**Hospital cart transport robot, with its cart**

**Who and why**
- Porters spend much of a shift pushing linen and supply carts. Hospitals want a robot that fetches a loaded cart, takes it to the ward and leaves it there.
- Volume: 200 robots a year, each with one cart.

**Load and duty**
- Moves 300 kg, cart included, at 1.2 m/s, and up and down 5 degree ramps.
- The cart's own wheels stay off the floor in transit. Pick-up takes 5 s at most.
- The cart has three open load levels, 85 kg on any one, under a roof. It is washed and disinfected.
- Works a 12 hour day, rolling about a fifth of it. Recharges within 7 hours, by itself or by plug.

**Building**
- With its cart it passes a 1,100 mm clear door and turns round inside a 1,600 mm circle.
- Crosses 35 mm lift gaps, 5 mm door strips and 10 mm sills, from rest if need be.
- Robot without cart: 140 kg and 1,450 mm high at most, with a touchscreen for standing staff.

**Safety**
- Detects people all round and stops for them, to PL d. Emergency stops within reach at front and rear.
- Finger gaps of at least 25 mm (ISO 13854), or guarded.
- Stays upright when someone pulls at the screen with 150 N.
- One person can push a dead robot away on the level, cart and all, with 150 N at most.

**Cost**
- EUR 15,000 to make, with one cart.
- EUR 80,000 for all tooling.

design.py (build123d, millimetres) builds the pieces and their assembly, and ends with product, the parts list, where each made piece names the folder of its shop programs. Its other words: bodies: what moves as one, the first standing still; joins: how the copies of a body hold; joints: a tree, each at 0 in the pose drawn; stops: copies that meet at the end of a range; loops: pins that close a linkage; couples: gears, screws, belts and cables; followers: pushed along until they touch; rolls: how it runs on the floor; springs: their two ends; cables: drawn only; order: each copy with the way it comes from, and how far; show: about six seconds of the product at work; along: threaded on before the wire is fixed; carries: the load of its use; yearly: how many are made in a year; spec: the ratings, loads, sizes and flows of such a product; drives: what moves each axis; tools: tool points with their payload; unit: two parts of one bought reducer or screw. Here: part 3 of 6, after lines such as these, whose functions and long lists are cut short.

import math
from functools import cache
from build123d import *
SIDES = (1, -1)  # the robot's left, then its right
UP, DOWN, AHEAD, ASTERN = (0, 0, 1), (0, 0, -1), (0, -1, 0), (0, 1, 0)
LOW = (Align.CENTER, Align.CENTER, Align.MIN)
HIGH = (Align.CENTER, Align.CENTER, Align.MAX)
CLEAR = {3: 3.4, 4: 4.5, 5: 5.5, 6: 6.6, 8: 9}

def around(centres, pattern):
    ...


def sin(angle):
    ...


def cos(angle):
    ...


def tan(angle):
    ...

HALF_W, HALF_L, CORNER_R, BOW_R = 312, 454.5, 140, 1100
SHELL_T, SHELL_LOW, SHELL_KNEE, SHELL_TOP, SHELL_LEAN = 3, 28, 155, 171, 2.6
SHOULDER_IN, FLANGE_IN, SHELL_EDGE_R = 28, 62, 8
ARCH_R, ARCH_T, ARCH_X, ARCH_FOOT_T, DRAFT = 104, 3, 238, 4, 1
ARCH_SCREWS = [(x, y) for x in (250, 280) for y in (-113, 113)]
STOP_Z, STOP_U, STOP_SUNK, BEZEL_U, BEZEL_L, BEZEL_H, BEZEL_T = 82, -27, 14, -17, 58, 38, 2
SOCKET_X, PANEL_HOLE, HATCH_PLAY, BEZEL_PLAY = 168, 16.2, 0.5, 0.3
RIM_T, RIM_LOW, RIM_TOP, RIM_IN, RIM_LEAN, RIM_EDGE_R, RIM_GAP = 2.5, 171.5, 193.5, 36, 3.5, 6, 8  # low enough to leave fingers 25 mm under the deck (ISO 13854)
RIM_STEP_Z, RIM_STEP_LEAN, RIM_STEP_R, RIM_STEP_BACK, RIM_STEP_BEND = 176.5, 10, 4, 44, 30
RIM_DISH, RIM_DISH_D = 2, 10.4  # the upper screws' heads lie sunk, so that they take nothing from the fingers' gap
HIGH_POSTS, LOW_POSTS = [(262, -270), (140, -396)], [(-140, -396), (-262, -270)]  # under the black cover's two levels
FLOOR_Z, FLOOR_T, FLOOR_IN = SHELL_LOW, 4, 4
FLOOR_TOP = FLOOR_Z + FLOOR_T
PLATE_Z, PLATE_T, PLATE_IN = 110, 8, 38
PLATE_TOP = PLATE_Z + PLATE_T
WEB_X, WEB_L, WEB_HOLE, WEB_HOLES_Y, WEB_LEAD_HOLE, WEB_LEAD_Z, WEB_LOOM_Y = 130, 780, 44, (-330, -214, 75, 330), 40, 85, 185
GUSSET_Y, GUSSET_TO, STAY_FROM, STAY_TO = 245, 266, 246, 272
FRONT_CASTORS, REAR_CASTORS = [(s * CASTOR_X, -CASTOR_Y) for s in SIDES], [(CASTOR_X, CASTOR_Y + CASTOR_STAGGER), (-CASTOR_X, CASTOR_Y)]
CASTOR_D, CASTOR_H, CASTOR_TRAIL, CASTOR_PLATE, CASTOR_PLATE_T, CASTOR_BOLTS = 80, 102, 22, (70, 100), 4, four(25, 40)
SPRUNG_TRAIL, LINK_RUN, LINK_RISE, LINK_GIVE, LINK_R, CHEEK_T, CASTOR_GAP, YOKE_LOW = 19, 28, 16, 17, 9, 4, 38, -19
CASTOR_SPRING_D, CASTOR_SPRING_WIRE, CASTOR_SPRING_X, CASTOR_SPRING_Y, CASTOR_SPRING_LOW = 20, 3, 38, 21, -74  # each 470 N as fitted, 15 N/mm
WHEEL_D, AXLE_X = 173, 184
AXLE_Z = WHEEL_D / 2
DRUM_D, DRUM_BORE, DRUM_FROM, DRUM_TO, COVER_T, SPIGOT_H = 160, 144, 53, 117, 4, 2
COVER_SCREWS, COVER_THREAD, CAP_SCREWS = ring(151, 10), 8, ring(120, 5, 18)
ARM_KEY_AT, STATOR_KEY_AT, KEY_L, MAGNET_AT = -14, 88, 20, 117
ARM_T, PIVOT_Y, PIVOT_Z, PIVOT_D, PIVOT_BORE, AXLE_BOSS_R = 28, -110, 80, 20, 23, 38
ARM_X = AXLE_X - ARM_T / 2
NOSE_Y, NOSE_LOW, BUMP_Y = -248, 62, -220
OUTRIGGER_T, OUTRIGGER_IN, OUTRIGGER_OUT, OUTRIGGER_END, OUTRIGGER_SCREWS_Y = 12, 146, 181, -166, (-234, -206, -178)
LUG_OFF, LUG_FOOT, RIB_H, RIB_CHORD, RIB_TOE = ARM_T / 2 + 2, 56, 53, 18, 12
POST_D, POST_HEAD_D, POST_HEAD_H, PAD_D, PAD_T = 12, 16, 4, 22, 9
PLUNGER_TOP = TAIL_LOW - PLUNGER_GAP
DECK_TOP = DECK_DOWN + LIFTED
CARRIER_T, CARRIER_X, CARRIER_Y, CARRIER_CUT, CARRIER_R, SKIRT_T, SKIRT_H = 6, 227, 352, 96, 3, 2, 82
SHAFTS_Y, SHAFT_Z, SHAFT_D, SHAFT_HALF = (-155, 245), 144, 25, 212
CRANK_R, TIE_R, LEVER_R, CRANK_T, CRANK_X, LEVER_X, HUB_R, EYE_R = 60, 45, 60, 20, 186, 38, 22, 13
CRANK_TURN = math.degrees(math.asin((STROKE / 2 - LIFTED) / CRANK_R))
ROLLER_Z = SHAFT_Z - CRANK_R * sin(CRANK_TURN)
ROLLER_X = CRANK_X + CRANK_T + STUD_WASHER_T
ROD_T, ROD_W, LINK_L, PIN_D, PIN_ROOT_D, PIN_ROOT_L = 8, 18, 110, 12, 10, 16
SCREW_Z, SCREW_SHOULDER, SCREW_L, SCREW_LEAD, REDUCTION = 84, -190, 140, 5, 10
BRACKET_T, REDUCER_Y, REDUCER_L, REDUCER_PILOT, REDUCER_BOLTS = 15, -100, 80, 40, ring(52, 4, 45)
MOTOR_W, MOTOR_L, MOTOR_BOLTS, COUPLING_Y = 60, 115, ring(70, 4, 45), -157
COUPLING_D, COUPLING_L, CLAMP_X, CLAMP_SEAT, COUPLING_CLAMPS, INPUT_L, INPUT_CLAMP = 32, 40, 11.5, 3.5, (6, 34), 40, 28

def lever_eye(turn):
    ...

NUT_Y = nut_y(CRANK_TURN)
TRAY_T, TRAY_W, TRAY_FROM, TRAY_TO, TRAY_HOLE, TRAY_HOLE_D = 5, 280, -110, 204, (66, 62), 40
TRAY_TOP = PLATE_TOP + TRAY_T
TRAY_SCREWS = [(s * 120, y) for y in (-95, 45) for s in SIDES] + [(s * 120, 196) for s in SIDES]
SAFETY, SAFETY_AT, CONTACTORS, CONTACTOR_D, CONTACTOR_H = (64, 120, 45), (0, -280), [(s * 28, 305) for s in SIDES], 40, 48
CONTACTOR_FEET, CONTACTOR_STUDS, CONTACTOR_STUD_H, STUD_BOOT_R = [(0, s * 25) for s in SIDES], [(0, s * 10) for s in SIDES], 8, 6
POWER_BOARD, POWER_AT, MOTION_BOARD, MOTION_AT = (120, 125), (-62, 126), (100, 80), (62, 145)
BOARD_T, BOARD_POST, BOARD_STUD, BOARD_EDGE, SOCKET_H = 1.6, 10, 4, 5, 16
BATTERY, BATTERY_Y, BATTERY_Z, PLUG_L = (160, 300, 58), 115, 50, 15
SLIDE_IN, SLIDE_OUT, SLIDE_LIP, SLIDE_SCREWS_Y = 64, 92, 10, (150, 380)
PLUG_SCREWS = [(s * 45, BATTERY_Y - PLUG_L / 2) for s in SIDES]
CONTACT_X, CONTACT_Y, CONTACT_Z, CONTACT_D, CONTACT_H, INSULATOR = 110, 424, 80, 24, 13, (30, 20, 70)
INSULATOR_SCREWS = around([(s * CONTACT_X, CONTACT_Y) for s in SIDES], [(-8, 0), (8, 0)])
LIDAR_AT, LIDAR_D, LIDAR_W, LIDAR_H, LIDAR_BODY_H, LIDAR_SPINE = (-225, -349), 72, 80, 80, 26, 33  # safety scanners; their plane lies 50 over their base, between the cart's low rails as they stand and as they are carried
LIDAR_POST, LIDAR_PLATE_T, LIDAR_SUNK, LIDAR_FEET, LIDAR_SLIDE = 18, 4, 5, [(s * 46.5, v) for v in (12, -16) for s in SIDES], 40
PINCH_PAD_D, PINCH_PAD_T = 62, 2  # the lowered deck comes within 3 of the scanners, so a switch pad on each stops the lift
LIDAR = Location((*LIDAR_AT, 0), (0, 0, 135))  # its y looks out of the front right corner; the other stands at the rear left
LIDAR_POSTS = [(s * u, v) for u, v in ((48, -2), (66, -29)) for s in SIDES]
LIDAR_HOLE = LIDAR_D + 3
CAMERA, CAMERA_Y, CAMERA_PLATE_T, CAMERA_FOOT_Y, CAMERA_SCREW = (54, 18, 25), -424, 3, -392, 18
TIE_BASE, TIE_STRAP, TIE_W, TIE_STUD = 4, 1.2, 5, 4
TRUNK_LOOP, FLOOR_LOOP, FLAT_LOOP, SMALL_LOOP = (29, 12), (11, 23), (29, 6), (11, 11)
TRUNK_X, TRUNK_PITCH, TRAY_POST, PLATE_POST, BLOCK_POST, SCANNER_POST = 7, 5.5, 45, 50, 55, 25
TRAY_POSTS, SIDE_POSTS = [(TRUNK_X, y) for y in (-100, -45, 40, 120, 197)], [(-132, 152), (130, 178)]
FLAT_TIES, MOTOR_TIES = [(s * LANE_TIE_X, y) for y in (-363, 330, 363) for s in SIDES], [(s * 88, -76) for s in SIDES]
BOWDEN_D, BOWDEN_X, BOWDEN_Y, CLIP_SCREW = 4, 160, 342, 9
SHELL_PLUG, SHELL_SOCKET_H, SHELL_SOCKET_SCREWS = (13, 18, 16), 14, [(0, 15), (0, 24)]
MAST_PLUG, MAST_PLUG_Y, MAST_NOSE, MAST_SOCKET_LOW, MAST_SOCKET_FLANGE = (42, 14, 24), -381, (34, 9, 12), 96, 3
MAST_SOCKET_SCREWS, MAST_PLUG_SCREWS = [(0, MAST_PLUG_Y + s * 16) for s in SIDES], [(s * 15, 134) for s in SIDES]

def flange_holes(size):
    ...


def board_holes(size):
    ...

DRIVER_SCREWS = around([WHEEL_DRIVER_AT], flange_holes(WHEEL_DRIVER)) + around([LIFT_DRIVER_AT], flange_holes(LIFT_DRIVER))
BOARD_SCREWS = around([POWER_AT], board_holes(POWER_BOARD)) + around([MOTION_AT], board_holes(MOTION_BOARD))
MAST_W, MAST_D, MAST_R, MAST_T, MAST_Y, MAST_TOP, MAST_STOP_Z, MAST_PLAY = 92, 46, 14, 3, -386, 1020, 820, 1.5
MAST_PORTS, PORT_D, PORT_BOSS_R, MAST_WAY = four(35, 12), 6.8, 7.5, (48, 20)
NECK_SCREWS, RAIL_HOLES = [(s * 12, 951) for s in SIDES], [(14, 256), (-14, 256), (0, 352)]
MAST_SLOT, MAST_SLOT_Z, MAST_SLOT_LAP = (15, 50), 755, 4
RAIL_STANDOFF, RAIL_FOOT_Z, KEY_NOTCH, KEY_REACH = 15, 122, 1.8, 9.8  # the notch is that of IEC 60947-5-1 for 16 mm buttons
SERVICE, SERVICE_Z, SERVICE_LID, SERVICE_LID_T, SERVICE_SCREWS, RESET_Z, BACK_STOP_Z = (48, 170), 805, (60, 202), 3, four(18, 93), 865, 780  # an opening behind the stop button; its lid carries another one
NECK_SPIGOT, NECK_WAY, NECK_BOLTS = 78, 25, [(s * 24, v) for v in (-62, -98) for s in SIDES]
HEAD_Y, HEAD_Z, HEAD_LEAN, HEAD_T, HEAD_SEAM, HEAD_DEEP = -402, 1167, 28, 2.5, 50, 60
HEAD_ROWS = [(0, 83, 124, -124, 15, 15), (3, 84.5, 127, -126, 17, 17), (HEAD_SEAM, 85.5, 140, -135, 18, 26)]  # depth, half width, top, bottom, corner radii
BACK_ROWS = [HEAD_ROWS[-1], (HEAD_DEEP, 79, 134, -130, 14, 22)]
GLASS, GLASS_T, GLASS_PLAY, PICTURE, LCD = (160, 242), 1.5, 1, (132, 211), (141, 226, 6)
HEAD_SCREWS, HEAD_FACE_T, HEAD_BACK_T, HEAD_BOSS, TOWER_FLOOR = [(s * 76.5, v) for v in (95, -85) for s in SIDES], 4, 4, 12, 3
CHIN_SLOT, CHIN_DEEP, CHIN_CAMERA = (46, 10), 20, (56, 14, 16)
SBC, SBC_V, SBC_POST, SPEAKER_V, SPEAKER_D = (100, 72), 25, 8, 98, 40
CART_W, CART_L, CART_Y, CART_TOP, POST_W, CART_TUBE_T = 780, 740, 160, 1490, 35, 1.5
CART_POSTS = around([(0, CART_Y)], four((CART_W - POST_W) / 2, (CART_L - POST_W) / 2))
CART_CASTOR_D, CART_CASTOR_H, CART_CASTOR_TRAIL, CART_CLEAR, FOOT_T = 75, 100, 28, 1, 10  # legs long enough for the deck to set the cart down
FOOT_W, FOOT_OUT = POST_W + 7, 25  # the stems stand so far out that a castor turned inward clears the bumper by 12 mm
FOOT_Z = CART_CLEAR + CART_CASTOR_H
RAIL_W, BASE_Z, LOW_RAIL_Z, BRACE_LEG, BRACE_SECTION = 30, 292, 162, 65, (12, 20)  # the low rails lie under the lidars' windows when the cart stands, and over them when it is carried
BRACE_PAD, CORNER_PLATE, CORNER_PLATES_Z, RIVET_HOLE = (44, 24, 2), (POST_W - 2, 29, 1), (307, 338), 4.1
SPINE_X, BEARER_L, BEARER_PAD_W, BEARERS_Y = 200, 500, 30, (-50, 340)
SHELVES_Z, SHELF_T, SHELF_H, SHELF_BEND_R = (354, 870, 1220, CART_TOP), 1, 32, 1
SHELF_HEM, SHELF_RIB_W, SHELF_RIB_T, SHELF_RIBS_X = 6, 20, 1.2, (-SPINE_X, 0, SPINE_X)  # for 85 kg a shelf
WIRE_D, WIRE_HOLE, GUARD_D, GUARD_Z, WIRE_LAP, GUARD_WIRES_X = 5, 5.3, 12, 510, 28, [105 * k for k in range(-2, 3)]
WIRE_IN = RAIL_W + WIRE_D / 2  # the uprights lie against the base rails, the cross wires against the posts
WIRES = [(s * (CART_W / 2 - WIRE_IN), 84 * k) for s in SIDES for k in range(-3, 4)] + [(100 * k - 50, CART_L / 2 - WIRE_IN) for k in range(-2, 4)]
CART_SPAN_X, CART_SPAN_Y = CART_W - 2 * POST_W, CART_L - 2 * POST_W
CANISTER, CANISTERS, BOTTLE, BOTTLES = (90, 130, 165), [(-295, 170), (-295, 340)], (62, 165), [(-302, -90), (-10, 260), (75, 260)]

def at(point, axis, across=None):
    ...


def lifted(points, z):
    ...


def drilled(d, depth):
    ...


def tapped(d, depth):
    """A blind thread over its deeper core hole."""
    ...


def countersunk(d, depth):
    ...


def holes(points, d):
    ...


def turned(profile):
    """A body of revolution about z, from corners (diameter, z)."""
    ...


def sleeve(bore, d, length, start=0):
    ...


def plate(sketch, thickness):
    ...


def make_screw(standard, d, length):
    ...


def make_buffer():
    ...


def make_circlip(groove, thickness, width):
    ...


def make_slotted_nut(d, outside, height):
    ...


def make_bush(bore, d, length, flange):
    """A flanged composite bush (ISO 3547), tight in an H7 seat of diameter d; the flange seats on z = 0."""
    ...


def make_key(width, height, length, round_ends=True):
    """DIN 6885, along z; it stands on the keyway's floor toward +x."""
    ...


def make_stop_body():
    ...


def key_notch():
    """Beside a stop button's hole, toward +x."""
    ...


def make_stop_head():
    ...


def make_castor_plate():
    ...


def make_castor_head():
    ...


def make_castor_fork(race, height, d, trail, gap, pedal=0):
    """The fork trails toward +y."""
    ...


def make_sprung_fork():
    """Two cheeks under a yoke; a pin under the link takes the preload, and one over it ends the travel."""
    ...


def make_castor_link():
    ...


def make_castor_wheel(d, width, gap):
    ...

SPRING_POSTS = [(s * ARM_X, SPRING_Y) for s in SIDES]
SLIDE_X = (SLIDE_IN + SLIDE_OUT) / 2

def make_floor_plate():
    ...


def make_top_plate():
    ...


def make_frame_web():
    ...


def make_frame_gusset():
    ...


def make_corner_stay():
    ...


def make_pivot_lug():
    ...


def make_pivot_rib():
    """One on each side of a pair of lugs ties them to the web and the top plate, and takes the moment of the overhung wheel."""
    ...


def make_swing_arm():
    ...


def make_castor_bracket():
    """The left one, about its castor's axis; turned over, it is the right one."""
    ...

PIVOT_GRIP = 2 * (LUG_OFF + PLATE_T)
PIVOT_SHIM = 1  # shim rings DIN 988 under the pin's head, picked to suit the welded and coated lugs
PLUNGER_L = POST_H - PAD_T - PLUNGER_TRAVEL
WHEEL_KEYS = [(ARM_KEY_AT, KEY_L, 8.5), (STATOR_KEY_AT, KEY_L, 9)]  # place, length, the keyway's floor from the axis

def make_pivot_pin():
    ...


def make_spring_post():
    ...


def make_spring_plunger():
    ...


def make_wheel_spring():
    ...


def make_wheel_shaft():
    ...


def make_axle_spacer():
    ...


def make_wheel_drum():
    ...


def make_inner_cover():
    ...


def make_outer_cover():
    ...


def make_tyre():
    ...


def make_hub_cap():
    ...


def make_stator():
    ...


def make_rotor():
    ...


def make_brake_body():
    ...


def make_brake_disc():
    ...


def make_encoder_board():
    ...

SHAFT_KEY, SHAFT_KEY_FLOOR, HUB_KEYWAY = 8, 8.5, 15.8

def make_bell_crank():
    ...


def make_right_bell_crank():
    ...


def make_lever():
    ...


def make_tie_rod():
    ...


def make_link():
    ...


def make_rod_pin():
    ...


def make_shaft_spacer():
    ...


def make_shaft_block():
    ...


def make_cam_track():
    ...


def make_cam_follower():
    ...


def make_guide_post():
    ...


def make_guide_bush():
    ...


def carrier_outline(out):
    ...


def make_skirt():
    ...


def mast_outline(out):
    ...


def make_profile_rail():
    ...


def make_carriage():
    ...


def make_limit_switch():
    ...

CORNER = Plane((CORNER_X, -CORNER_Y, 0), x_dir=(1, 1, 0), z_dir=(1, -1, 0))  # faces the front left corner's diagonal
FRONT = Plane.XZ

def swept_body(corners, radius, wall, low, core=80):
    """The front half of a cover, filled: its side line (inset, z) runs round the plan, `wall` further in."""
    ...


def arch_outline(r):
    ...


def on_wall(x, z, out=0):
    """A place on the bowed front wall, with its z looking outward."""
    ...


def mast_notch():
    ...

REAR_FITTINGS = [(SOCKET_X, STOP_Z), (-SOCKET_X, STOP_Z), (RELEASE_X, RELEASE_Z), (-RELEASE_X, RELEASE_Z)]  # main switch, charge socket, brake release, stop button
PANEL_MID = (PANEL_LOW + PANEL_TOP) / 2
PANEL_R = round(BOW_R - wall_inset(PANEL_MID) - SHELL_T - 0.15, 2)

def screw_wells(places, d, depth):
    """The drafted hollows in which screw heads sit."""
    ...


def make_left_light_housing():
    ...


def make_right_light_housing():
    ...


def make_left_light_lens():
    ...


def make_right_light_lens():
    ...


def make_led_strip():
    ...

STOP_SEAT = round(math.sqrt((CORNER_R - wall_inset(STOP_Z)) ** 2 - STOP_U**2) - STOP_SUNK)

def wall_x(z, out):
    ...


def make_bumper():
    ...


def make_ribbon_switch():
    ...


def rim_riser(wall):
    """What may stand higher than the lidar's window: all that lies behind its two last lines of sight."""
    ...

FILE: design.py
@cache
def rim_body(wall, low=RIM_LOW):
    """The black cover, filled, with the step in which the lidar stands."""
    high, step = [swept_body([(RIM_IN + (z - RIM_LOW) * tan(RIM_LEAN), z) for z in (100, top)], r, wall, low) for top, r in ((RIM_TOP, RIM_EDGE_R), (RIM_STEP_Z, RIM_STEP_R))]
    riser = rim_riser(wall)
    with BuildPart() as body:
        add(high)
        add(riser, mode=Mode.INTERSECT)
        add(step)
    return body.part


def rim_opening():
    skirt, notch = carrier_outline(SKIRT_T + 2.5), mast_notch()
    with BuildSketch() as flat:
        add([skirt, notch])
    return flat.sketch


def lidar_notch():
    with BuildSketch() as flat:
        with Locations(LIDAR * Pos(0, 10)):
            SlotCenterToCenter(20, LIDAR_HOLE, rotation=90)
    return flat.sketch


RIM_SCREWS = lifted(HIGH_POSTS, RIM_TOP - RIM_DISH) + lifted(LOW_POSTS, RIM_STEP_Z)


def make_rim_cover():
    outside, inside, opening, arch = rim_body(0), rim_body(RIM_T, RIM_LOW - 10), rim_opening(), arch_outline(ARCH_R)
    notch = lidar_notch()
    with BuildPart() as cover:
        add(outside)
        add(inside, mode=Mode.SUBTRACT)
        split(bisect_by=FRONT.offset(RIM_GAP))
        extrude(opening, amount=2 * RIM_TOP, dir=UP, mode=Mode.SUBTRACT)
        extrude(notch, amount=2 * RIM_TOP, dir=UP, mode=Mode.SUBTRACT)
        extrude(Plane.YZ * arch, amount=2 * HALF_W, both=True, mode=Mode.SUBTRACT)
        with Locations(*lifted(HIGH_POSTS, RIM_TOP - 1)):  # the dishes' undersides
            Cone(RIM_DISH_D / 2 + 2, RIM_DISH_D / 2 + 3, RIM_DISH + RIM_T - 1, align=HIGH)
        with Locations(*lifted(HIGH_POSTS, RIM_TOP)):
            Cone(RIM_DISH_D / 2, RIM_DISH_D / 2 + 0.6, RIM_DISH, align=HIGH, mode=Mode.SUBTRACT)
        with Locations(*RIM_SCREWS):
            drilled(6, RIM_T)
    return cover.part


def make_wheel_arch():
    outer, inner = arch_outline(ARCH_R - 0.5), arch_outline(ARCH_R - 0.5 - ARCH_T)
    with BuildPart() as arch:
        with BuildSketch(Plane.YZ):
            add(outer)
            add(inner, mode=Mode.SUBTRACT)
        extrude(amount=HALF_W)
        with BuildSketch(FRONT):  # its edge follows the shell and the black cover
            Polygon((ARCH_X, FLOOR_TOP), wall_x(FLOOR_TOP, 0), wall_x(SHELL_KNEE, 0), (HALF_W - SHOULDER_IN, SHELL_TOP), (HALF_W - RIM_IN, SHELL_TOP), (HALF_W - RIM_IN - 2, RIM_TOP), (ARCH_X + 3, RIM_TOP), align=None)
        extrude(amount=2 * ARCH_R, both=True, mode=Mode.INTERSECT)
        with BuildSketch(Plane.XY.offset(FLOOR_TOP)):
            with Locations(*[(ARCH_X + 27, s * (ARCH_R + 8)) for s in SIDES]):
                Rectangle(46, 18)
            holes(ARCH_SCREWS, CLEAR[4])
        extrude(amount=ARCH_FOOT_T)
    return arch.part


# ---------------------------------------------------------------- electrics
def make_tray():
    with BuildSketch() as flat:
        with Locations((0, (TRAY_FROM + TRAY_TO) / 2)):
            RectangleRounded(TRAY_W, TRAY_TO - TRAY_FROM, 8)
        holes([TRAY_HOLE], TRAY_HOLE_D)
        holes(TRAY_SCREWS, CLEAR[5])
        holes(DRIVER_SCREWS + TRAY_POSTS + SIDE_POSTS + MOTOR_TIES, 4)
        holes(BOARD_SCREWS, 3)
    return plate(flat.sketch, TRAY_T)


def make_grommet(hole, wall):
    bore, lip = hole - 8, hole + 3
    return turned([(bore, -3), (lip, -3), (lip, 0), (hole, 0), (hole, wall), (lip, wall), (lip, wall + 3), (bore, wall + 3)])


def make_contactor():
    with BuildPart() as contactor:
        with BuildSketch():
            SlotOverall(CONTACTOR_D + 20, 16, rotation=90)
            holes(CONTACTOR_FEET, CLEAR[4])
        extrude(amount=2)
        Cylinder(CONTACTOR_D / 2, CONTACTOR_H, align=LOW)
        with Locations(*lifted(CONTACTOR_STUDS, CONTACTOR_H)):  # terminals under their boots
            Cylinder(STUD_BOOT_R, CONTACTOR_STUD_H, align=LOW)
    return contactor.part


def sockets(size, count=4, rows=1):
    return [(s * (size[0] / 2 - 7), (k - (count - 1) / 2) * (size[1] - 30) / count) for s in SIDES[:rows] for k in range(count)]


def make_unit(size, count=4, rows=1):
    """A finned case with a flange at each end and a row of plug sockets along one side, or both."""
    width, length, height = size
    middle = 7 * (rows - 2)
    with BuildPart() as unit:
        with BuildSketch():
            Rectangle(width, length)
            holes(flange_holes(size), CLEAR[4])
        extrude(amount=2)
        with Locations((middle, 0, 0)):
            Box(width - 14 * rows, length - 22, height, align=LOW)
        with Locations((middle, 0, height)):
            with GridLocations(8, 0, int(width / 8) - 1 - 2 * rows, 1):
                Box(4, length, 8, mode=Mode.SUBTRACT)
        with Locations(*sockets(size, count, rows)):
            Box(14, (length - 30) / count - 4, SOCKET_H, align=LOW)
    return unit.part

def make_tie(loop):
    """A screw-in saddle with its tie drawn shut; the leads run along y."""
    width, height = loop
    with BuildPart() as tie:
        with BuildSketch(FRONT):
            with Locations((0, TIE_BASE + height / 2)):
                RectangleRounded(width + 2 * TIE_STRAP, height + 2 * TIE_STRAP, 2 + TIE_STRAP)
                RectangleRounded(width, height, 2, mode=Mode.SUBTRACT)
        extrude(amount=TIE_W / 2, both=True)
        Box(9, 9, TIE_BASE - TIE_STRAP / 2, align=LOW)
        Cylinder(2, TIE_STUD, align=HIGH)
    return tie.part


def make_bowden_clip():
    with BuildPart() as clip:
        with BuildSketch(FRONT):
            RectangleRounded(BOWDEN_D + 2.4, 2 * BOWDEN_D + 3, 3)
            Rectangle(CLIP_SCREW + 5, 1, align=(Align.MIN, Align.MIN))
            RectangleRounded(BOWDEN_D + 0.4, 2 * BOWDEN_D + 1, 2, mode=Mode.SUBTRACT)
            Rectangle(4 * CLIP_SCREW, 2 * BOWDEN_D, align=(Align.CENTER, Align.MIN), mode=Mode.INTERSECT)
        extrude(amount=5, both=True)
        with Locations((CLIP_SCREW, 0, 1)):
            drilled(CLEAR[4], 1)
    return clip.part


def make_shell_socket():
    width, length, _ = SHELL_PLUG
    with BuildPart() as socket:
        with BuildSketch():
            Rectangle(width, SHELL_SOCKET_SCREWS[1][1] + 5, align=(Align.CENTER, Align.MIN))
            holes(SHELL_SOCKET_SCREWS, CLEAR[4])
        extrude(amount=3)
        Box(width, length, SHELL_SOCKET_H, align=LOW)
        with BuildSketch(Plane.XY.offset(SHELL_SOCKET_H)):
            Trapezoid(width - 3, length - 3, 84)
        extrude(amount=-8, mode=Mode.SUBTRACT)
    return socket.part


def make_shell_plug():
    width, length, height = SHELL_PLUG
    with BuildPart() as plug:
        Box(width, length, height, align=LOW)
        with BuildSketch():  # the keyed nose
            Trapezoid(width - 3.1, length - 3.1, 84)
        extrude(amount=-7.5)
    return plug.part


def make_mast_socket():
    """About the top plate's underside."""
    width, length, _ = MAST_PLUG
    with BuildPart() as socket:
        with BuildSketch():
            RectangleRounded(20, 42, 3)
            holes([(x, y - MAST_PLUG_Y) for x, y in MAST_SOCKET_SCREWS], CLEAR[4])
        extrude(amount=-MAST_SOCKET_FLANGE)
        with Locations((0, 0, MAST_SOCKET_LOW - PLATE_Z)):
            Box(width, length + 2, RAIL_FOOT_Z - 1 - MAST_SOCKET_LOW, align=LOW)
        with BuildSketch(Plane.XY.offset(RAIL_FOOT_Z - 1 - PLATE_Z)):
            Trapezoid(MAST_NOSE[0] + 0.5, MAST_NOSE[1] + 0.4, 78)
        extrude(amount=-MAST_NOSE[2], mode=Mode.SUBTRACT)
    return socket.part


def make_mast_plug():
    with BuildPart() as plug:
        Box(*MAST_PLUG, align=LOW)
        with BuildSketch():
            Trapezoid(*MAST_NOSE[:2], 78)
        extrude(amount=-MAST_NOSE[2])
        chamfer(plug.edges().group_by(Axis.Z)[0], 1.5)
        with Locations(*[at((x, MAST_PLUG[1] / 2, z - RAIL_FOOT_Z), ASTERN) for x, z in MAST_PLUG_SCREWS]):
            drilled(CLEAR[3], MAST_PLUG[1])
            drilled(6, 5)
    return plug.part


def board(size):
    with BuildSketch() as flat:
        RectangleRounded(*size, 3)
        holes(board_holes(size), 3.2)
    return plate(flat.sketch, BOARD_T)


def make_power_board():
    return board(POWER_BOARD)


def make_motion_board():
    return board(MOTION_BOARD)


def make_battery():
    with BuildPart() as battery:
        Box(*BATTERY, align=(Align.CENTER, Align.MIN, Align.MIN))
        fillet(battery.edges().filter_by(Axis.Y), 3)
        with Locations((0, BATTERY[1], 26)):  # grip
            Box(80, 56, 24, mode=Mode.SUBTRACT)
        with Locations((0, BATTERY[1] - 17, 40)):  # the fingers hook up behind its lip
            Box(80, 22, 26, mode=Mode.SUBTRACT)
        with Locations((0, 0, 22)):  # socket
            Box(50.4, 20.4, 16.4, mode=Mode.SUBTRACT)
    return battery.part


def make_battery_plug():
    with BuildPart() as plug:
        Box(110, PLUG_L, 58, align=LOW)
        with Locations((0, PLUG_L / 2, BATTERY_Z - FLOOR_TOP + 22)):
            Box(50, 20, 16)
        with Locations(*[at((x, 0, 0), DOWN) for x, _ in PLUG_SCREWS]):
            drilled(5, 14)
    return plug.part


SLIDE_H, SLIDE_STEP = BATTERY_Z - FLOOR_TOP, BATTERY[0] / 2 + 0.5 - SLIDE_X


def make_battery_slide():
    half = (SLIDE_OUT - SLIDE_IN) / 2
    with BuildPart() as slide:
        Box(2 * half, BATTERY[1], SLIDE_H + SLIDE_LIP, align=LOW)
        with Locations((SLIDE_STEP, 0, SLIDE_H)):
            Box(2 * half, BATTERY[1], SLIDE_LIP, align=(Align.MAX, Align.CENTER, Align.MIN), mode=Mode.SUBTRACT)
        with Locations(*[at((0, y - BATTERY_Y - BATTERY[1] / 2, 0), DOWN) for y in SLIDE_SCREWS_Y]):
            tapped(5, 13)
    return slide.part


def make_insulator():
    with BuildPart() as block:
        Box(*INSULATOR, align=LOW)
        with Locations(at((0, INSULATOR[1] / 2, CONTACT_Z - FLOOR_TOP), ASTERN)):
            drilled(CLEAR[6], INSULATOR[1])
        with Locations(*[at((x - CONTACT_X, 0, 0), DOWN) for x, _ in INSULATOR_SCREWS[:2]]):
            tapped(5, 13)
    return block.part


CONTACT = [(0, -30), (5, -30), (6, -29.5), (6, -18), (4.6, -18), (4.6, -16), (6, -16), (6, 0), (CONTACT_D, 0), (CONTACT_D, CONTACT_H - 1), (CONTACT_D - 2, CONTACT_H), (0, CONTACT_H)]


def make_contact():
    return turned(CONTACT)


def make_lidar():
    """With its mounting ears; the window is a cone, and the spine behind it its blind side."""
    hood = turned([(0, LIDAR_BODY_H), (LIDAR_D, LIDAR_BODY_H), (LIDAR_D, 37), (56, 39), (65, 66), (2 * LIDAR_SPINE + 2, 67), (2 * LIDAR_SPINE + 2, LIDAR_H - 2), (2 * LIDAR_SPINE - 2, LIDAR_H), (0, LIDAR_H)])
    with BuildPart() as lidar:
        with BuildSketch():
            RectangleRounded(LIDAR_W, LIDAR_W, 12)
        extrude(amount=LIDAR_BODY_H)
        add(hood)
        Box(16, LIDAR_SPINE, LIDAR_H - 3, align=(Align.CENTER, Align.MAX, Align.MIN))
        with BuildSketch(Plane.XY.offset(LIDAR_SUNK)):
            for u, v in LIDAR_FEET:
                SlotCenterPoint((0.8 * u, v), (u, v), 10)
            holes(LIDAR_FEET, CLEAR[4])
        extrude(amount=3)
    return lidar.part


def make_pinch_pad():
    with BuildSketch() as flat:
        Circle(PINCH_PAD_D / 2)
        Rectangle(8, LIDAR_SPINE + 3.5, align=(Align.CENTER, Align.MAX))
    return plate(flat.sketch, PINCH_PAD_T)


def make_lidar_plate():
    """A fork round the scanner; it bridges the opening in which a front castor's bracket rises."""
    gap = LIDAR_W / 2 + 0.5
    half = [(60, -52), (73, -40), (73, -24), (55, 20), (gap, 20), (gap, -gap)]
    with BuildSketch() as flat:
        Polygon(*half, *[(-u, v) for u, v in reversed(half)], align=None)
        fillet(flat.vertices(), 5)
        holes(LIDAR_POSTS, CLEAR[4])
        holes(LIDAR_FEET, 4)
    return plate(flat.sketch, LIDAR_PLATE_T)


CAMERA_BOLTS = [(s * 20, 0) for s in SIDES]


def make_camera():
    with BuildPart() as camera:
        Box(*CAMERA, align=LOW)
        fillet(camera.edges().filter_by(Axis.Y), 3)
        with Locations(*[at((x, -CAMERA[1] / 2, 18), AHEAD) for x in (-12, 0, 12)]):  # lenses and projector
            drilled(7, 1)
        with Locations(*[at((x, y, 0), DOWN) for x, y in CAMERA_BOLTS]):
            drilled(3, 6)
    return camera.part


def make_camera_plate():
    foot = CAMERA_FOOT_Y - CAMERA_Y
    with BuildSketch() as flat:
        with Locations((0, foot / 2)):
            RectangleRounded(CAMERA[0], foot + 16, 4)
        holes(CAMERA_BOLTS, CLEAR[3])
        holes([(s * CAMERA_SCREW, foot) for s in SIDES], CLEAR[4])
    return plate(flat.sketch, CAMERA_PLATE_T)


# ---------------------------------------------------------------- mast and head
def mast_section():
    outer, inner = mast_outline(0), mast_outline(-MAST_T)
    with BuildSketch() as room:
        add(inner)
        with Locations(*[(x + math.copysign(10, x), y + math.copysign(10, y)) for x, y in MAST_PORTS]):
            RectangleRounded(20 + 2 * PORT_BOSS_R, 20 + 2 * PORT_BOSS_R, PORT_BOSS_R, mode=Mode.SUBTRACT)
    with BuildSketch() as section:
        add(outer)
        add(room.sketch, mode=Mode.SUBTRACT)
        holes(MAST_PORTS, PORT_D)
    return section.sketch


def on_mast(z, side=-1):
    """A plane on the mast's front or back, at a height over the floor; its x runs up."""
    return Plane((0, side * MAST_D / 2, z - PLATE_TOP), x_dir=UP, z_dir=(0, side, 0))


def mast_slot(out):
    with BuildSketch() as flat:
        SlotOverall(MAST_SLOT[1] + 2 * out, MAST_SLOT[0] + 2 * out)
    return flat.sketch


def service_opening():
    with BuildSketch() as flat:
        RectangleRounded(SERVICE[1], SERVICE[0], 10)
    return flat.sketch


def make_mast():
    section = mast_section()
    openings = [on_mast(MAST_STOP_Z) * key_notch(), on_mast(MAST_SLOT_Z) * mast_slot(0), on_mast(SERVICE_Z, 1) * service_opening()]
    with BuildPart() as mast:
        extrude(section, amount=MAST_TOP - PLATE_TOP, dir=UP)
        with Locations(*[at((x, y, 0), DOWN) for x, y in MAST_PORTS]):
            drilled(8, 24)
        with Locations(on_mast(MAST_STOP_Z)):
            drilled(PANEL_HOLE, MAST_T)
        for opening in openings:
            extrude(opening, amount=-MAST_T, mode=Mode.SUBTRACT)
        with Locations(*[at((x, -MAST_D / 2, z - PLATE_TOP), AHEAD) for x, z in NECK_SCREWS + RAIL_HOLES]):
            countersunk(3, MAST_T)
        with Locations(*[at((x, MAST_D / 2, SERVICE_Z + v - PLATE_TOP), ASTERN) for x, v in SERVICE_SCREWS]):
            drilled(3, MAST_T)
    return mast.part


def make_mast_window():
    """A dark pane, flush in the mast's slot."""
    pane, flange = mast_slot(-0.2), mast_slot(MAST_SLOT_LAP)
    with BuildPart() as window:
        extrude(pane, amount=MAST_T, dir=DOWN)
        extrude(Plane.XY.offset(-MAST_T) * flange, amount=2, dir=DOWN)
    return window.part


def make_service_lid():
    notch = key_notch()
    with BuildSketch() as flat:
        RectangleRounded(*SERVICE_LID, 6)
        holes(SERVICE_SCREWS, CLEAR[3])
        holes([(0, z - SERVICE_Z) for z in (RESET_Z, BACK_STOP_Z)], PANEL_HOLE)
        with Locations((0, BACK_STOP_Z - SERVICE_Z)):
            add(notch, mode=Mode.SUBTRACT)
    return plate(flat.sketch, SERVICE_LID_T)


def make_harness_rail():
    """The mast's leads and their plug are fixed to it outside; it is then pushed up the mast and held by its foot while its screws go in."""
    length = RAIL_HOLES[-1][1] + 10 - RAIL_FOOT_Z
    with BuildSketch() as flat:
        with Locations((0, length / 2)):
            RectangleRounded(42, length, 4)
            with GridLocations(24, 60, 2, 4):
                SlotOverall(10, 4, rotation=90, mode=Mode.SUBTRACT)
        holes([(x, z - RAIL_FOOT_Z) for x, z in RAIL_HOLES + MAST_PLUG_SCREWS], 3)
    return plate(flat.sketch, MAST_T)


HEAD = Location((0, HEAD_Y, HEAD_Z), (90 - HEAD_LEAN, 0, 0))
NECK = Location((0, MAST_Y, MAST_TOP))
NECK_FRONT = MAST_D / 2 - MAST_T - 0.2


NECK_SEAT = NECK.inverse() * HEAD * Pos(0, 0, -HEAD_DEEP)


def neck_spigot():
    with BuildSketch() as flat:
        RectangleRounded(2 * (MAST_PORTS[0][0] - PORT_BOSS_R) - 0.6, 2 * NECK_FRONT, 3)
    return flat.sketch


def make_neck():
    outline, spigot = mast_outline(0.5), neck_spigot()
    with BuildPart() as neck:
        extrude(outline, amount=140, dir=UP)
        split(bisect_by=Plane(NECK_SEAT), keep=Keep.BOTTOM)
        extrude(spigot, amount=NECK_SPIGOT, dir=DOWN)
        chamfer(neck.edges().group_by(Axis.Z)[0], 1)
        Hole(NECK_WAY / 2)
        with Locations(*[NECK_SEAT * Pos(x, v) for x, v in NECK_BOLTS]):
            tapped(4, 10)
        with Locations(*[at((x, -NECK_FRONT, z - MAST_TOP), AHEAD) for x, z in NECK_SCREWS]):
            tapped(3, 7)
    return neck.part


def head_body(rows, wall=0):
    sections = []
    for depth, half, top, bottom, top_r, bottom_r in rows:
        with BuildSketch(Plane.XY.offset(-depth)) as section:
            with Locations((0, (top + bottom) / 2)):
                Rectangle(2 * (half - wall), top - bottom - 2 * wall)
            fillet(section.vertices().group_by(Axis.Y)[-1], top_r - wall)
            fillet(section.vertices().group_by(Axis.Y)[0], bottom_r - wall)
        sections.append(section.sketch)
    with BuildPart() as body:
        loft(sections, ruled=True)
    return body.part


CHIN_V = HEAD_ROWS[0][3]


def head_room():
    return head_body([(HEAD_FACE_T, *HEAD_ROWS[1][1:]), HEAD_ROWS[2]], HEAD_T)


def chin_window():
    with BuildPart() as window:
        with BuildSketch(FRONT.offset(-CHIN_V - 1)):
            with Locations((0, -CHIN_DEEP)):
                RectangleRounded(*CHIN_SLOT, 3)
        extrude(amount=50, taper=-DRAFT)
    return window.part


def make_head_shell():
    outside, room, window = head_body(HEAD_ROWS), head_room(), chin_window()
    with BuildPart() as head:
        add(outside)
        add(room, mode=Mode.SUBTRACT)
        with BuildSketch(Plane.XY.offset(-HEAD_FACE_T)):
            with Locations(*HEAD_SCREWS):
                Circle(4.2)
        extrude(amount=HEAD_FACE_T - HEAD_BOSS, taper=DRAFT)
        with BuildSketch(Plane.XY.offset(-HEAD_FACE_T)):  # ribs that the camera is bonded to
            with Locations(*[(x, CHIN_V + 3.5) for x in (-24, -8, 8, 24)]):
                Rectangle(2, 10)
        extrude(amount=HEAD_FACE_T + CHIN_CAMERA[2] / 2 - CHIN_DEEP, taper=DRAFT)
        with BuildSketch():
            RectangleRounded(GLASS[0] + 2 * GLASS_PLAY, GLASS[1] + 2 * GLASS_PLAY, 13 + GLASS_PLAY)
        extrude(amount=-GLASS_T - 0.1, mode=Mode.SUBTRACT)
        Box(LCD[0] + 2, LCD[1] + 2, 2 * HEAD_FACE_T + 2, mode=Mode.SUBTRACT)
        add(window, mode=Mode.SUBTRACT)
        with Locations(*[at((x, v, -HEAD_BOSS), DOWN) for x, v in HEAD_SCREWS]):
            drilled(4, 7.5)
    return head.part


SBC_SCREWS = around([(0, SBC_V)], board_holes(SBC))
BACK_FLOOR = HEAD_BACK_T - HEAD_DEEP


def back_room():
    return head_body([(HEAD_SEAM, *BACK_ROWS[0][1:]), (-BACK_FLOOR, *BACK_ROWS[1][1:])], HEAD_T + 0.5)


def tower_wells():
    return screw_wells([at((x, v, -HEAD_BOSS - TOWER_FLOOR), DOWN) for x, v in HEAD_SCREWS], 6.2, HEAD_DEEP)


def make_head_back():
    outside, room, wells = head_body(BACK_ROWS), back_room(), tower_wells()
    tower = HEAD_SEAM - HEAD_BOSS
    with BuildPart() as back:
        add(outside)
        add(room, mode=Mode.SUBTRACT)
        with Locations(*lifted(HEAD_SCREWS, -HEAD_BOSS)):
            Cone(4.6 + (tower + 8) * tan(DRAFT), 4.6, tower + 8, align=HIGH)
        with Locations(*lifted(SBC_SCREWS, BACK_FLOOR)):
            Cone(3.2, 3, SBC_POST, align=LOW)
        with Locations((0, SPEAKER_V, BACK_FLOOR)):
            Cylinder(SPEAKER_D / 2 + 2, 2.5, align=LOW)
            Cylinder(SPEAKER_D / 2 + 0.15, 2.5, align=LOW, mode=Mode.SUBTRACT)
        with Locations(*lifted(SBC_SCREWS, BACK_FLOOR + SBC_POST)):
            drilled(2.3, SBC_POST + 1)
        with BuildSketch():
            with Locations(*HEAD_SCREWS):
                Circle(CLEAR[3] / 2)
            with Locations(*NECK_BOLTS):
                Circle(CLEAR[4] / 2)
            with Locations((0, -79)):  # cable way
                RectangleRounded(NECK_WAY, 44, 6)
            with Locations((0, SPEAKER_V), (0, SBC_V)):  # grille and vents
                with GridLocations(6, 0, 5, 1):
                    SlotOverall(24, 2.5, rotation=90)
        extrude(amount=-HEAD_DEEP, mode=Mode.SUBTRACT)
        add(wells, mode=Mode.SUBTRACT)
    return back.part


def make_screen_glass():
    with BuildPart() as glass:
        with BuildSketch():
            RectangleRounded(*GLASS, 13)
            Rectangle(PICTURE[0] + 2 * GLASS_PLAY, PICTURE[1] + 2 * GLASS_PLAY, mode=Mode.SUBTRACT)
        extrude(amount=-GLASS_T)
    return glass.part


def make_screen():
    with BuildPart() as screen:
        Box(*PICTURE, GLASS_T, align=HIGH)
        with Locations((0, 0, -GLASS_T)):
            Box(*LCD, align=HIGH)
    return screen.part


def make_chin_camera():
    with BuildPart() as camera:
        Box(*CHIN_CAMERA, align=(Align.CENTER, Align.MIN, Align.CENTER))
        with Locations(*[at((s * 15, 0, 0), AHEAD) for s in SIDES]):
            drilled(7, 1)
    return camera.part


def make_display_computer():
    blank = board(SBC)
    with BuildPart() as computer:
        add(blank)
        Box(44, 44, 14, align=LOW)
        with Locations((0, -SBC[1] / 2 + 7, 0)):
            Box(70, 14, 9, align=LOW)
    return computer.part


def make_speaker():
    return turned([(36, 0), (SPEAKER_D, 0), (SPEAKER_D, 2.5), (20, 5.5), (20, 9), (0, 9), (0, 3), (18, 3)])


# ---------------------------------------------------------------- cart
def tube(width, wall, length):
    with BuildPart() as bar:
        with BuildSketch():
            RectangleRounded(width, width, wall + 1)
            RectangleRounded(width - 2 * wall, width - 2 * wall, 1, mode=Mode.SUBTRACT)
        extrude(amount=length / 2, both=True)
    return bar.part


CART_POST_L, SPINE_L, BEARER_PAD_T = CART_TOP - FOOT_Z - FOOT_T, CART_L - 2 * RAIL_W, BASE_Z - POST_W - DECK_TOP


POST_RIVETS = [(0, -POST_W / 2, z - CART_TOP + CART_POST_L / 2) for z in CORNER_PLATES_Z]


def make_cart_post():
    blank = tube(POST_W, CART_TUBE_T, CART_POST_L)
    with BuildPart() as post:
        add(blank)
        with Locations(*[at(place, AHEAD) for place in POST_RIVETS]):
            drilled(RIVET_HOLE, CART_TUBE_T)
    return post.part


def make_corner_plate():
    with BuildSketch() as flat:
        RectangleRounded(*CORNER_PLATE[:2], 1)
        holes([(0, 0)], RIVET_HOLE)
    return plate(flat.sketch, CORNER_PLATE[2])


def make_post_cap():
    with BuildPart() as cap:
        with BuildSketch():
            RectangleRounded(POST_W, POST_W, CART_TUBE_T + 1)
        extrude(amount=2)
        with BuildSketch():
            RectangleRounded(POST_W - 2 * CART_TUBE_T, POST_W - 2 * CART_TUBE_T, 1)
            RectangleRounded(POST_W - 8, POST_W - 8, 1, mode=Mode.SUBTRACT)
        extrude(amount=-12)
    return cap.part


def make_end_rail():
    return tube(RAIL_W, CART_TUBE_T, CART_SPAN_X)


def make_side_rail():
    return tube(RAIL_W, CART_TUBE_T, CART_SPAN_Y)


def make_spine():
    return tube(RAIL_W, CART_TUBE_T, SPINE_L)


def make_bearer():
    return tube(POST_W, CART_TUBE_T, BEARER_L)


def make_bearer_pad():
    """Rubber, so that the cart does not slide on the deck."""
    with BuildPart() as pad:
        Box(BEARER_L, BEARER_PAD_W, BEARER_PAD_T, align=LOW)
    return pad.part


def make_cart_foot():
    with BuildSketch() as flat:
        with Locations((-FOOT_OUT / 2, 0)):
            RectangleRounded(FOOT_W + FOOT_OUT, FOOT_W, 5)
        holes([(0, 0)], 10)
    return plate(flat.sketch, FOOT_T)


BRACE_L = BRACE_LEG * math.sqrt(2)


def make_brace():
    w, h = BRACE_SECTION
    with BuildPart() as brace:
        with BuildSketch():
            Polygon(*[(k * (BRACE_L / 2 + y), y) for k, y in ((-1, -w / 2), (1, -w / 2), (1, w / 2), (-1, w / 2))], align=None)
        extrude(amount=h / 2, both=True)
    return brace.part


def make_brace_pad():
    with BuildSketch() as flat:
        RectangleRounded(*BRACE_PAD[:2], 2)
    return plate(flat.sketch, BRACE_PAD[2])


SHELF_W, SHELF_L, SHELF_PLAY, SHELF_BEND = CART_W - 3, CART_L - 3, 0.05, SHELF_BEND_R + SHELF_T
SHELF_RIB_L = SHELF_L - 2 * SHELF_BEND


def shelf_section(width):
    """A tray upside down, with both edges hemmed inward."""
    with BuildSketch() as hem:
        Circle(SHELF_BEND)
        Circle(SHELF_BEND_R, mode=Mode.SUBTRACT)
        Rectangle(2 * SHELF_BEND, SHELF_BEND, align=(Align.CENTER, Align.MAX), mode=Mode.INTERSECT)
        with Locations((-SHELF_BEND, 0)):
            Rectangle(SHELF_T, SHELF_HEM, align=(Align.MIN, Align.MIN))
    with BuildSketch() as section:
        with Locations((0, -SHELF_H)):
            RectangleRounded(width, 2 * SHELF_H, SHELF_BEND)
            RectangleRounded(width - 2 * SHELF_T, 2 * (SHELF_H - SHELF_T), SHELF_BEND_R, mode=Mode.SUBTRACT)
        Rectangle(width, 2 * (SHELF_H - SHELF_BEND), mode=Mode.INTERSECT)
        with Locations((width / 2 - SHELF_BEND, SHELF_BEND - SHELF_H)):
            add(hem.sketch)
        mirror(about=Plane.YZ)
    return section.sketch


def make_shelf():
    folds = [(Plane.XZ * shelf_section(SHELF_W), CART_SPAN_Y), (Plane.YZ * shelf_section(SHELF_L), CART_SPAN_X)]
    with BuildPart() as shelf:
        for section, length in folds:
            extrude(section, amount=length / 2 - SHELF_PLAY, both=True)
        with Locations(*WIRES):
            drilled(WIRE_HOLE, SHELF_T)
    return shelf.part


def make_shelf_rib():
    return tube(SHELF_RIB_W, SHELF_RIB_T, SHELF_RIB_L)


UPRIGHT_L, GUARD_WIRE_L = CART_TOP - BASE_Z, GUARD_Z - GUARD_D / 2 - SHELVES_Z[0]


def make_rod(d, length):
    with BuildPart() as bar:
        Cylinder(d / 2, length)
    return bar.part


def make_upright_wire():
    return make_rod(WIRE_D, UPRIGHT_L)


def make_side_wire():
    return make_rod(WIRE_D, CART_SPAN_Y + 2 * WIRE_LAP)


def make_rear_wire():
    return make_rod(WIRE_D, CART_SPAN_X + 2 * WIRE_LAP)


def make_front_guard():
    return make_rod(GUARD_D, CART_SPAN_X)


def make_guard_wire():
    return make_rod(WIRE_D, GUARD_WIRE_L)


def make_side_guard():
    return make_rod(GUARD_D, CART_SPAN_Y + 2 * WIRE_LAP)


# ---------------------------------------------------------------- the load
def make_tub(size, r, rim, ribs=0):
    """An open, tapered container with a rim."""
    width, length, height = size
    with BuildPart() as tub:
        with BuildSketch(Plane.XY.offset(height)):
            RectangleRounded(width - 10, length - 10, r)
        extrude(amount=-height, taper=1)
        with BuildSketch(Plane.XY.offset(height)):
            RectangleRounded(width, length, r + 5)
        extrude(amount=-rim)
        if ribs:
            with GridLocations(width / (ribs + 1), 0, ribs, 1):
                Box(4, length - 6, height, align=LOW)
            with GridLocations(0, length / (2 * ribs + 1), 1, 2 * ribs):
                Box(width - 6, 4, height, align=LOW)
        with BuildSketch(Plane.XY.offset(height)):
            RectangleRounded(width - 15, length - 15, r - 2.5)
        extrude(amount=3 - height, taper=1, mode=Mode.SUBTRACT)
    return tub.part


def make_canister():
    with BuildPart() as canister:
        Box(*CANISTER, align=LOW)
        fillet(canister.edges().filter_by(Axis.Z) + canister.edges().group_by(Axis.Z)[-1], 30)
        Cylinder(19, CANISTER[2] + 30, align=LOW)
    return canister.part


def make_bottle():
    d, height = BOTTLE
    return turned([(0, 0), (d, 0), (d, height - 12), (d - 8, height), (32, height + 14), (38, height + 14), (38, height + 36), (0, height + 36)])


def make_linen(width, length, height, folds):
    fold = height / folds
    with BuildPart() as layer:
        Box(width, length, fold + 1, align=LOW)
        fillet(layer.edges(), 0.4 * fold)
    with BuildPart() as stack:
        with Locations(*[(0, 0, k * fold) for k in range(folds)]):
            add(layer.part)
    return stack.part


# ---------------------------------------------------------------- places
def axle(side, z=0):
    return at((side * (AXLE_X + z), 0, AXLE_Z), (side, 0, 0), UP)


def across(x, y, z, turn=0):
    """A plate that stands in the side view, its thickness from x on."""
    return at((x, y, z), (1, 0, 0), (0, cos(turn), sin(turn)))


def inboard(side, x, thickness):
    return x if side > 0 else -x - thickness


def on_screw(y):
    return at((0, y, SCREW_Z), ASTERN, (1, 0, 0))


def down_into(points, z):
    return [Pos(x, y, z) for x, y in points]


def up_into(points, z):
    return [at((x, y, z), DOWN) for x, y in points]


def tie_eye(shaft_y):
    return shaft_y - TIE_R * sin(CRANK_TURN), SHAFT_Z + TIE_R * cos(CRANK_TURN)


def on_corner(side, out):
    place = CORNER.from_local_coords((STOP_U, STOP_Z, STOP_SEAT + out))
    return at((side * place.X, place.Y, place.Z), (side, -1, 0), UP)


def stop_places(out):
    return [on_corner(s, out) for s in SIDES] + [at((0, MAST_Y - MAST_D / 2 - out, MAST_STOP_Z), AHEAD, UP), REAR_PLACES[3] * Pos(0, 0, out - 0.05 * (out < 0)), LID * Pos(0, BACK_STOP_Z - SERVICE_Z, SERVICE_LID_T + out)]


ENDS = (Location(), Rot(0, 0, 180))
ROLLER_AHEAD = CRANK_R * cos(CRANK_TURN)
LEVER_EYE = lever_eye(CRANK_TURN)
LINK_SLOPE = math.degrees(math.asin((LEVER_EYE[1] - SCREW_Z) / LINK_L))
LEVER_FACE = LEVER_X + CRANK_T
TIE_PINS = [at((s * CRANK_X, *tie_eye(y)), (-s, 0, 0)) for y in SHAFTS_Y for s in SIDES]
LINK_PINS = [at((s * LEVER_FACE, *eye), (s, 0, 0)) for eye in (LEVER_EYE, (NUT_Y, SCREW_Z)) for s in SIDES]
SHAFT_PLACES = [across(0, y, SHAFT_Z, CRANK_TURN + 90) for y in SHAFTS_Y]
MOTOR_Y = REDUCER_Y + REDUCER_L
CLAMPS_Y = [COUPLING_Y + z for z in COUPLING_CLAMPS] + [MOTOR_Y - INPUT_L + INPUT_CLAMP]
POST_X, (POST_FRONT, POST_REAR) = CART_POSTS[0][0], (CART_POSTS[0][1], CART_POSTS[2][1])
BASE_MID, RAIL_FLUSH = BASE_Z + RAIL_W / 2, (POST_W - RAIL_W) / 2
BRACE_IN = POST_W / 2 + BRACE_LEG / 2
WIRE_INSIDE = WIRE_IN + WIRE_D
BOARD_Z = TRAY_TOP + BOARD_POST
LIDAR_Z = PLATE_TOP + LIDAR_POST + LIDAR_PLATE_T
LIDAR_PLACES = [end * LIDAR * Pos(0, 0, LIDAR_Z - LIDAR_SUNK) for end in ENDS]
CONTACT_FACE = CONTACT_Y + INSULATOR[1] / 2
FLIP = Rot(180, 0, 0)
FOLLOWERS = [at((s * ROLLER_X, y - ROLLER_AHEAD, ROLLER_Z), (s, 0, 0)) for y in SHAFTS_Y for s in SIDES]
PANEL = Location((0, BOW_R - HALF_L - PANEL_R, PANEL_MID), (90 - SHELL_LEAN, 0, 0))
REAR_PLACES = [ENDS[1] * on_wall(x, z) for x, z in REAR_FITTINGS]
LID = at((0, MAST_Y + MAST_D / 2, SERVICE_Z), ASTERN, (-1, 0, 0))
RESET = LID * Pos(0, RESET_Z - SERVICE_Z, SERVICE_LID_T)
RAIL_FACE = MAST_Y - MAST_D / 2 + MAST_T + RAIL_STANDOFF
POST_FACES = [at((x, y + k * POST_W / 2, z), (0, k, 0), (1, 0, 0)) for (x, y), k in zip(CART_POSTS, (-1, -1, 1, 1)) for z in CORNER_PLATES_Z]
BRACE_Z, BRACE_REACH = BASE_Z - BRACE_PAD[2], POST_W / 2 + BRACE_LEG
POST_TOP = PLATE_TOP + PLATE_POST
ACROSS = Rot(0, 0, 90)
CASTOR_SPRINGS = around(REAR_CASTORS, [(s * CASTOR_SPRING_X, CASTOR_SPRING_Y) for s in SIDES])
SHELF_RIBS = [(x, CART_Y, z - SHELF_T - SHELF_RIB_W / 2) for z in SHELVES_Z[:-1] for x in SHELF_RIBS_X]

if __name__ == "__main__":
    cap, button, sunk = (lambda d, length, kind=kind: make_screw(kind, d, length) for kind in ("ISO4762", "ISO7380", "ISO10642"))
    web, gusset, lug, arm, pivot_pin, spring_post = make_frame_web(), make_frame_gusset(), make_pivot_lug(), make_swing_arm(), make_pivot_pin(), make_spring_post()
    castor_plate, castor_fork, castor_wheel = make_castor_plate(), make_castor_fork(58, CASTOR_H, CASTOR_D, CASTOR_TRAIL, CASTOR_GAP), make_castor_wheel(CASTOR_D, 35, CASTOR_GAP)
    sprung_fork, castor_link = make_sprung_fork(), make_castor_link()
    trunk_tie, floor_tie, flat_tie, small_tie = (make_tie(loop) for loop in (TRUNK_LOOP, FLOOR_LOOP, FLAT_LOOP, SMALL_LOOP))
    rib, castor_bracket, right_crank, corner_plate, shelf_rib = make_pivot_rib(), make_castor_bracket(), make_right_bell_crank(), make_corner_plate(), make_shelf_rib()
    wheel_shaft, drum, inner_cover, outer_cover, tyre, hub_cap = make_wheel_shaft(), make_wheel_drum(), make_inner_cover(), make_outer_cover(), make_tyre(), make_hub_cap()

    stator, rotor, brake_body, brake_disc, encoder = make_stator(), make_rotor(), make_brake_body(), make_brake_disc(), make_encoder_board()
    crank, lever, tie_rod, link, rod_pin, spacer, shaft_block = make_bell_crank(), make_lever(), make_tie_rod(), make_link(), make_rod_pin(), make_shaft_spacer(), make_shaft_block()
    track, follower, guide_post, guide_bush, skirt = make_cam_track(), make_cam_follower(), make_guide_post(), make_guide_bush(), make_skirt()
    rail, carriage, limit_switch = make_profile_rail(), make_carriage(), make_limit_switch()
    rim_cover, wheel_arch, bumper, ribbon, led_strip = make_rim_cover(), make_wheel_arch(), make_bumper(), make_ribbon_switch(), make_led_strip()
    left_housing, right_housing, left_lens, right_lens = make_left_light_housing(), make_right_light_housing(), make_left_light_lens(), make_right_light_lens()
    stop_body, stop_head, slide, insulator, contact = make_stop_body(), make_stop_head(), make_battery_slide(), make_insulator(), make_contact()
    lidar, camera, camera_plate = make_lidar(), make_camera(), make_camera_plate()
    post, end_rail, side_rail, spine, bearer, foot, brace, shelf = make_cart_post(), make_end_rail(), make_side_rail(), make_spine(), make_bearer(), make_cart_foot(), make_brace(), make_shelf()
    upright, side_wire, rear_wire = make_upright_wire(), make_side_wire(), make_rear_wire()
    cart_head, cart_fork, cart_wheel = make_castor_head(), make_castor_fork(44, CART_CASTOR_H, CART_CASTOR_D, CART_CASTOR_TRAIL, 29, 40), make_castor_wheel(CART_CASTOR_D, 25, 29)
    assembly = Compound(children=[
        Pos(0, 0, FLOOR_Z) * make_floor_plate(),  # Floor plate-1
        Pos(0, 0, PLATE_Z) * make_top_plate(),  # Top plate-1
        *[across(inboard(s, WEB_X, FLOOR_T), 0, FLOOR_TOP) * web for s in SIDES],  # Frame web
        *[at((s * (WEB_X + FLOOR_T), GUSSET_Y + (1 + s) * FLOOR_T / 2, FLOOR_TOP), (0, -s, 0), (s, 0, 0)) * gusset for s in SIDES],  # Frame gusset
        *[at((s * STAY_FROM, -GUSSET_Y - (1 - s) * FLOOR_T / 2, FLOOR_TOP), (0, -s, 0), (s, 0, 0)) * make_corner_stay() for s in SIDES],  # Corner stay
        *[across(inboard(s, x, PLATE_T), PIVOT_Y, PIVOT_Z) * lug for s in SIDES for x in (ARM_X - LUG_OFF - PLATE_T, ARM_X + LUG_OFF)],  # Pivot lug
        *[at((s * (WEB_X + FLOOR_T), PIVOT_Y + (k * (LUG_FOOT + PLATE_T) + s * PLATE_T) / 2, FLOOR_TOP), (0, -s, 0), (s, 0, 0)) * rib for s in SIDES for k in SIDES],  # Pivot rib
        *[place * castor_plate for place in down_into(FRONT_CASTORS, CASTOR_H)],  # Castor plate
        *[place * castor_fork for place in down_into(FRONT_CASTORS, CASTOR_H)],  # Castor fork
        *[across(x, y + CASTOR_TRAIL, CASTOR_D / 2) * castor_wheel for x, y in FRONT_CASTORS],  # Castor wheel
        *[place * castor_plate for place in down_into(REAR_CASTORS, PLATE_Z)],  # Sprung castor plate
        *[place * sprung_fork for place in down_into(REAR_CASTORS, PLATE_Z)],  # Sprung castor fork
        *[place * castor_link for place in down_into(REAR_CASTORS, PLATE_Z)],  # Sprung castor link
        *[place * sleeve(CASTOR_SPRING_D - 2 * CASTOR_SPRING_WIRE, CASTOR_SPRING_D, YOKE_LOW - CASTOR_SPRING_LOW) for place in down_into(CASTOR_SPRINGS, PLATE_Z + CASTOR_SPRING_LOW)],  # Castor spring
        *[across(x, y + SPRUNG_TRAIL, CASTOR_D / 2) * castor_wheel for x, y in REAR_CASTORS],  # Sprung castor wheel
        *[place * button(8, 12) for place in up_into(around(REAR_CASTORS, CASTOR_BOLTS), PLATE_Z - CASTOR_PLATE_T)],  # Castor screw
        *[at((x, y, CASTOR_H + (1 - s) * OUTRIGGER_T / 2), (0, 0, s), (s, 0, 0)) * castor_bracket for (x, y), s in zip(FRONT_CASTORS, SIDES)],  # Castor bracket
        *[place * button(8, 16) for place in up_into(around(FRONT_CASTORS, CASTOR_BOLTS), CASTOR_H - CASTOR_PLATE_T)],  # Front castor screw
        *[Pos(s * ARM_X, y, CASTOR_H + OUTRIGGER_T) * cap(8, 30) for s in SIDES for y in OUTRIGGER_SCREWS_Y],  # Castor bracket screw
        *[at((s * ARM_X, BUMP_Y, NOSE_LOW), DOWN) * make_buffer() for s in SIDES],  # Bump pad
        *[across(s * ARM_X - ARM_T / 2, PIVOT_Y, PIVOT_Z) * arm for s in SIDES],  # Swing arm
        *[at((s * ARM_X + k * ARM_T / 2, PIVOT_Y, PIVOT_Z), (k, 0, 0)) * make_bush(PIVOT_D, PIVOT_BORE, 11.5, 30) for s in SIDES for k in SIDES],  # Pivot bush
        *[at((s * (ARM_X + PIVOT_GRIP / 2 + PIVOT_SHIM), PIVOT_Y, PIVOT_Z), (s, 0, 0)) * pivot_pin for s in SIDES],  # Pivot pin
        *[at((s * (ARM_X + PIVOT_GRIP / 2), PIVOT_Y, PIVOT_Z), (s, 0, 0)) * sleeve(PIVOT_D, 28, PIVOT_SHIM) for s in SIDES],  # Pivot shim
        *[at((s * (ARM_X - PIVOT_GRIP / 2 - 0.25), PIVOT_Y, PIVOT_Z), (-s, 0, 0)) * make_circlip(19, 1.2, 2.6) for s in SIDES],  # Pivot circlip
        *[place * spring_post for place in down_into(SPRING_POSTS, FLOOR_TOP)],  # Spring post
        *[place * make_wheel_spring() for place in down_into(SPRING_POSTS, FLOOR_TOP)],  # Wheel spring
        *[place * make_spring_plunger() for place in down_into(SPRING_POSTS, PLUNGER_TOP - PLUNGER_L)],  # Spring plunger
        *[place * sleeve(POST_D + 0.5, PAD_D, PAD_T) for place in down_into(SPRING_POSTS, FLOOR_TOP)],  # Droop pad
        *[place * button(6, 20) for place in up_into(SPRING_POSTS, FLOOR_Z)],  # Spring post screw
        *[axle(s) * wheel_shaft for s in SIDES],  # Wheel shaft
        *[axle(s, ARM_KEY_AT) * Pos(WHEEL_KEYS[0][2], 0) * make_key(SHAFT_KEY, 7, KEY_L) for s in SIDES],  # Arm key
        *[axle(s, STATOR_KEY_AT) * Pos(WHEEL_KEYS[1][2], 0) * make_key(SHAFT_KEY, 7, KEY_L) for s in SIDES],  # Stator key
        *[axle(s) * make_axle_spacer() for s in SIDES],  # Axle spacer
        *[axle(s, -ARM_T - 4) * sleeve(25, 44, 4) for s in SIDES],  # Axle washer
        *[axle(s, -ARM_T - 11) * make_slotted_nut(24, 38, 7) for s in SIDES],  # Axle nut
        *[axle(s) * stator for s in SIDES],  # Wheel stator
        *[axle(s) * rotor for s in SIDES],  # Wheel rotor
        *[axle(s) * drum for s in SIDES],  # Wheel drum
        *[axle(s) * tyre for s in SIDES],  # Tyre
        *[axle(s) * inner_cover for s in SIDES],  # Inner cover
        *[axle(s) * outer_cover for s in SIDES],  # Outer cover
        *[axle(s, DRUM_FROM - COVER_T) * Pos(x, y) * FLIP * sunk(3, 10) for s in SIDES for x, y in COVER_SCREWS],  # Inner cover screw
        *[axle(s, DRUM_TO + COVER_T) * Pos(x, y) * sunk(3, 10) for s in SIDES for x, y in COVER_SCREWS],  # Outer cover screw
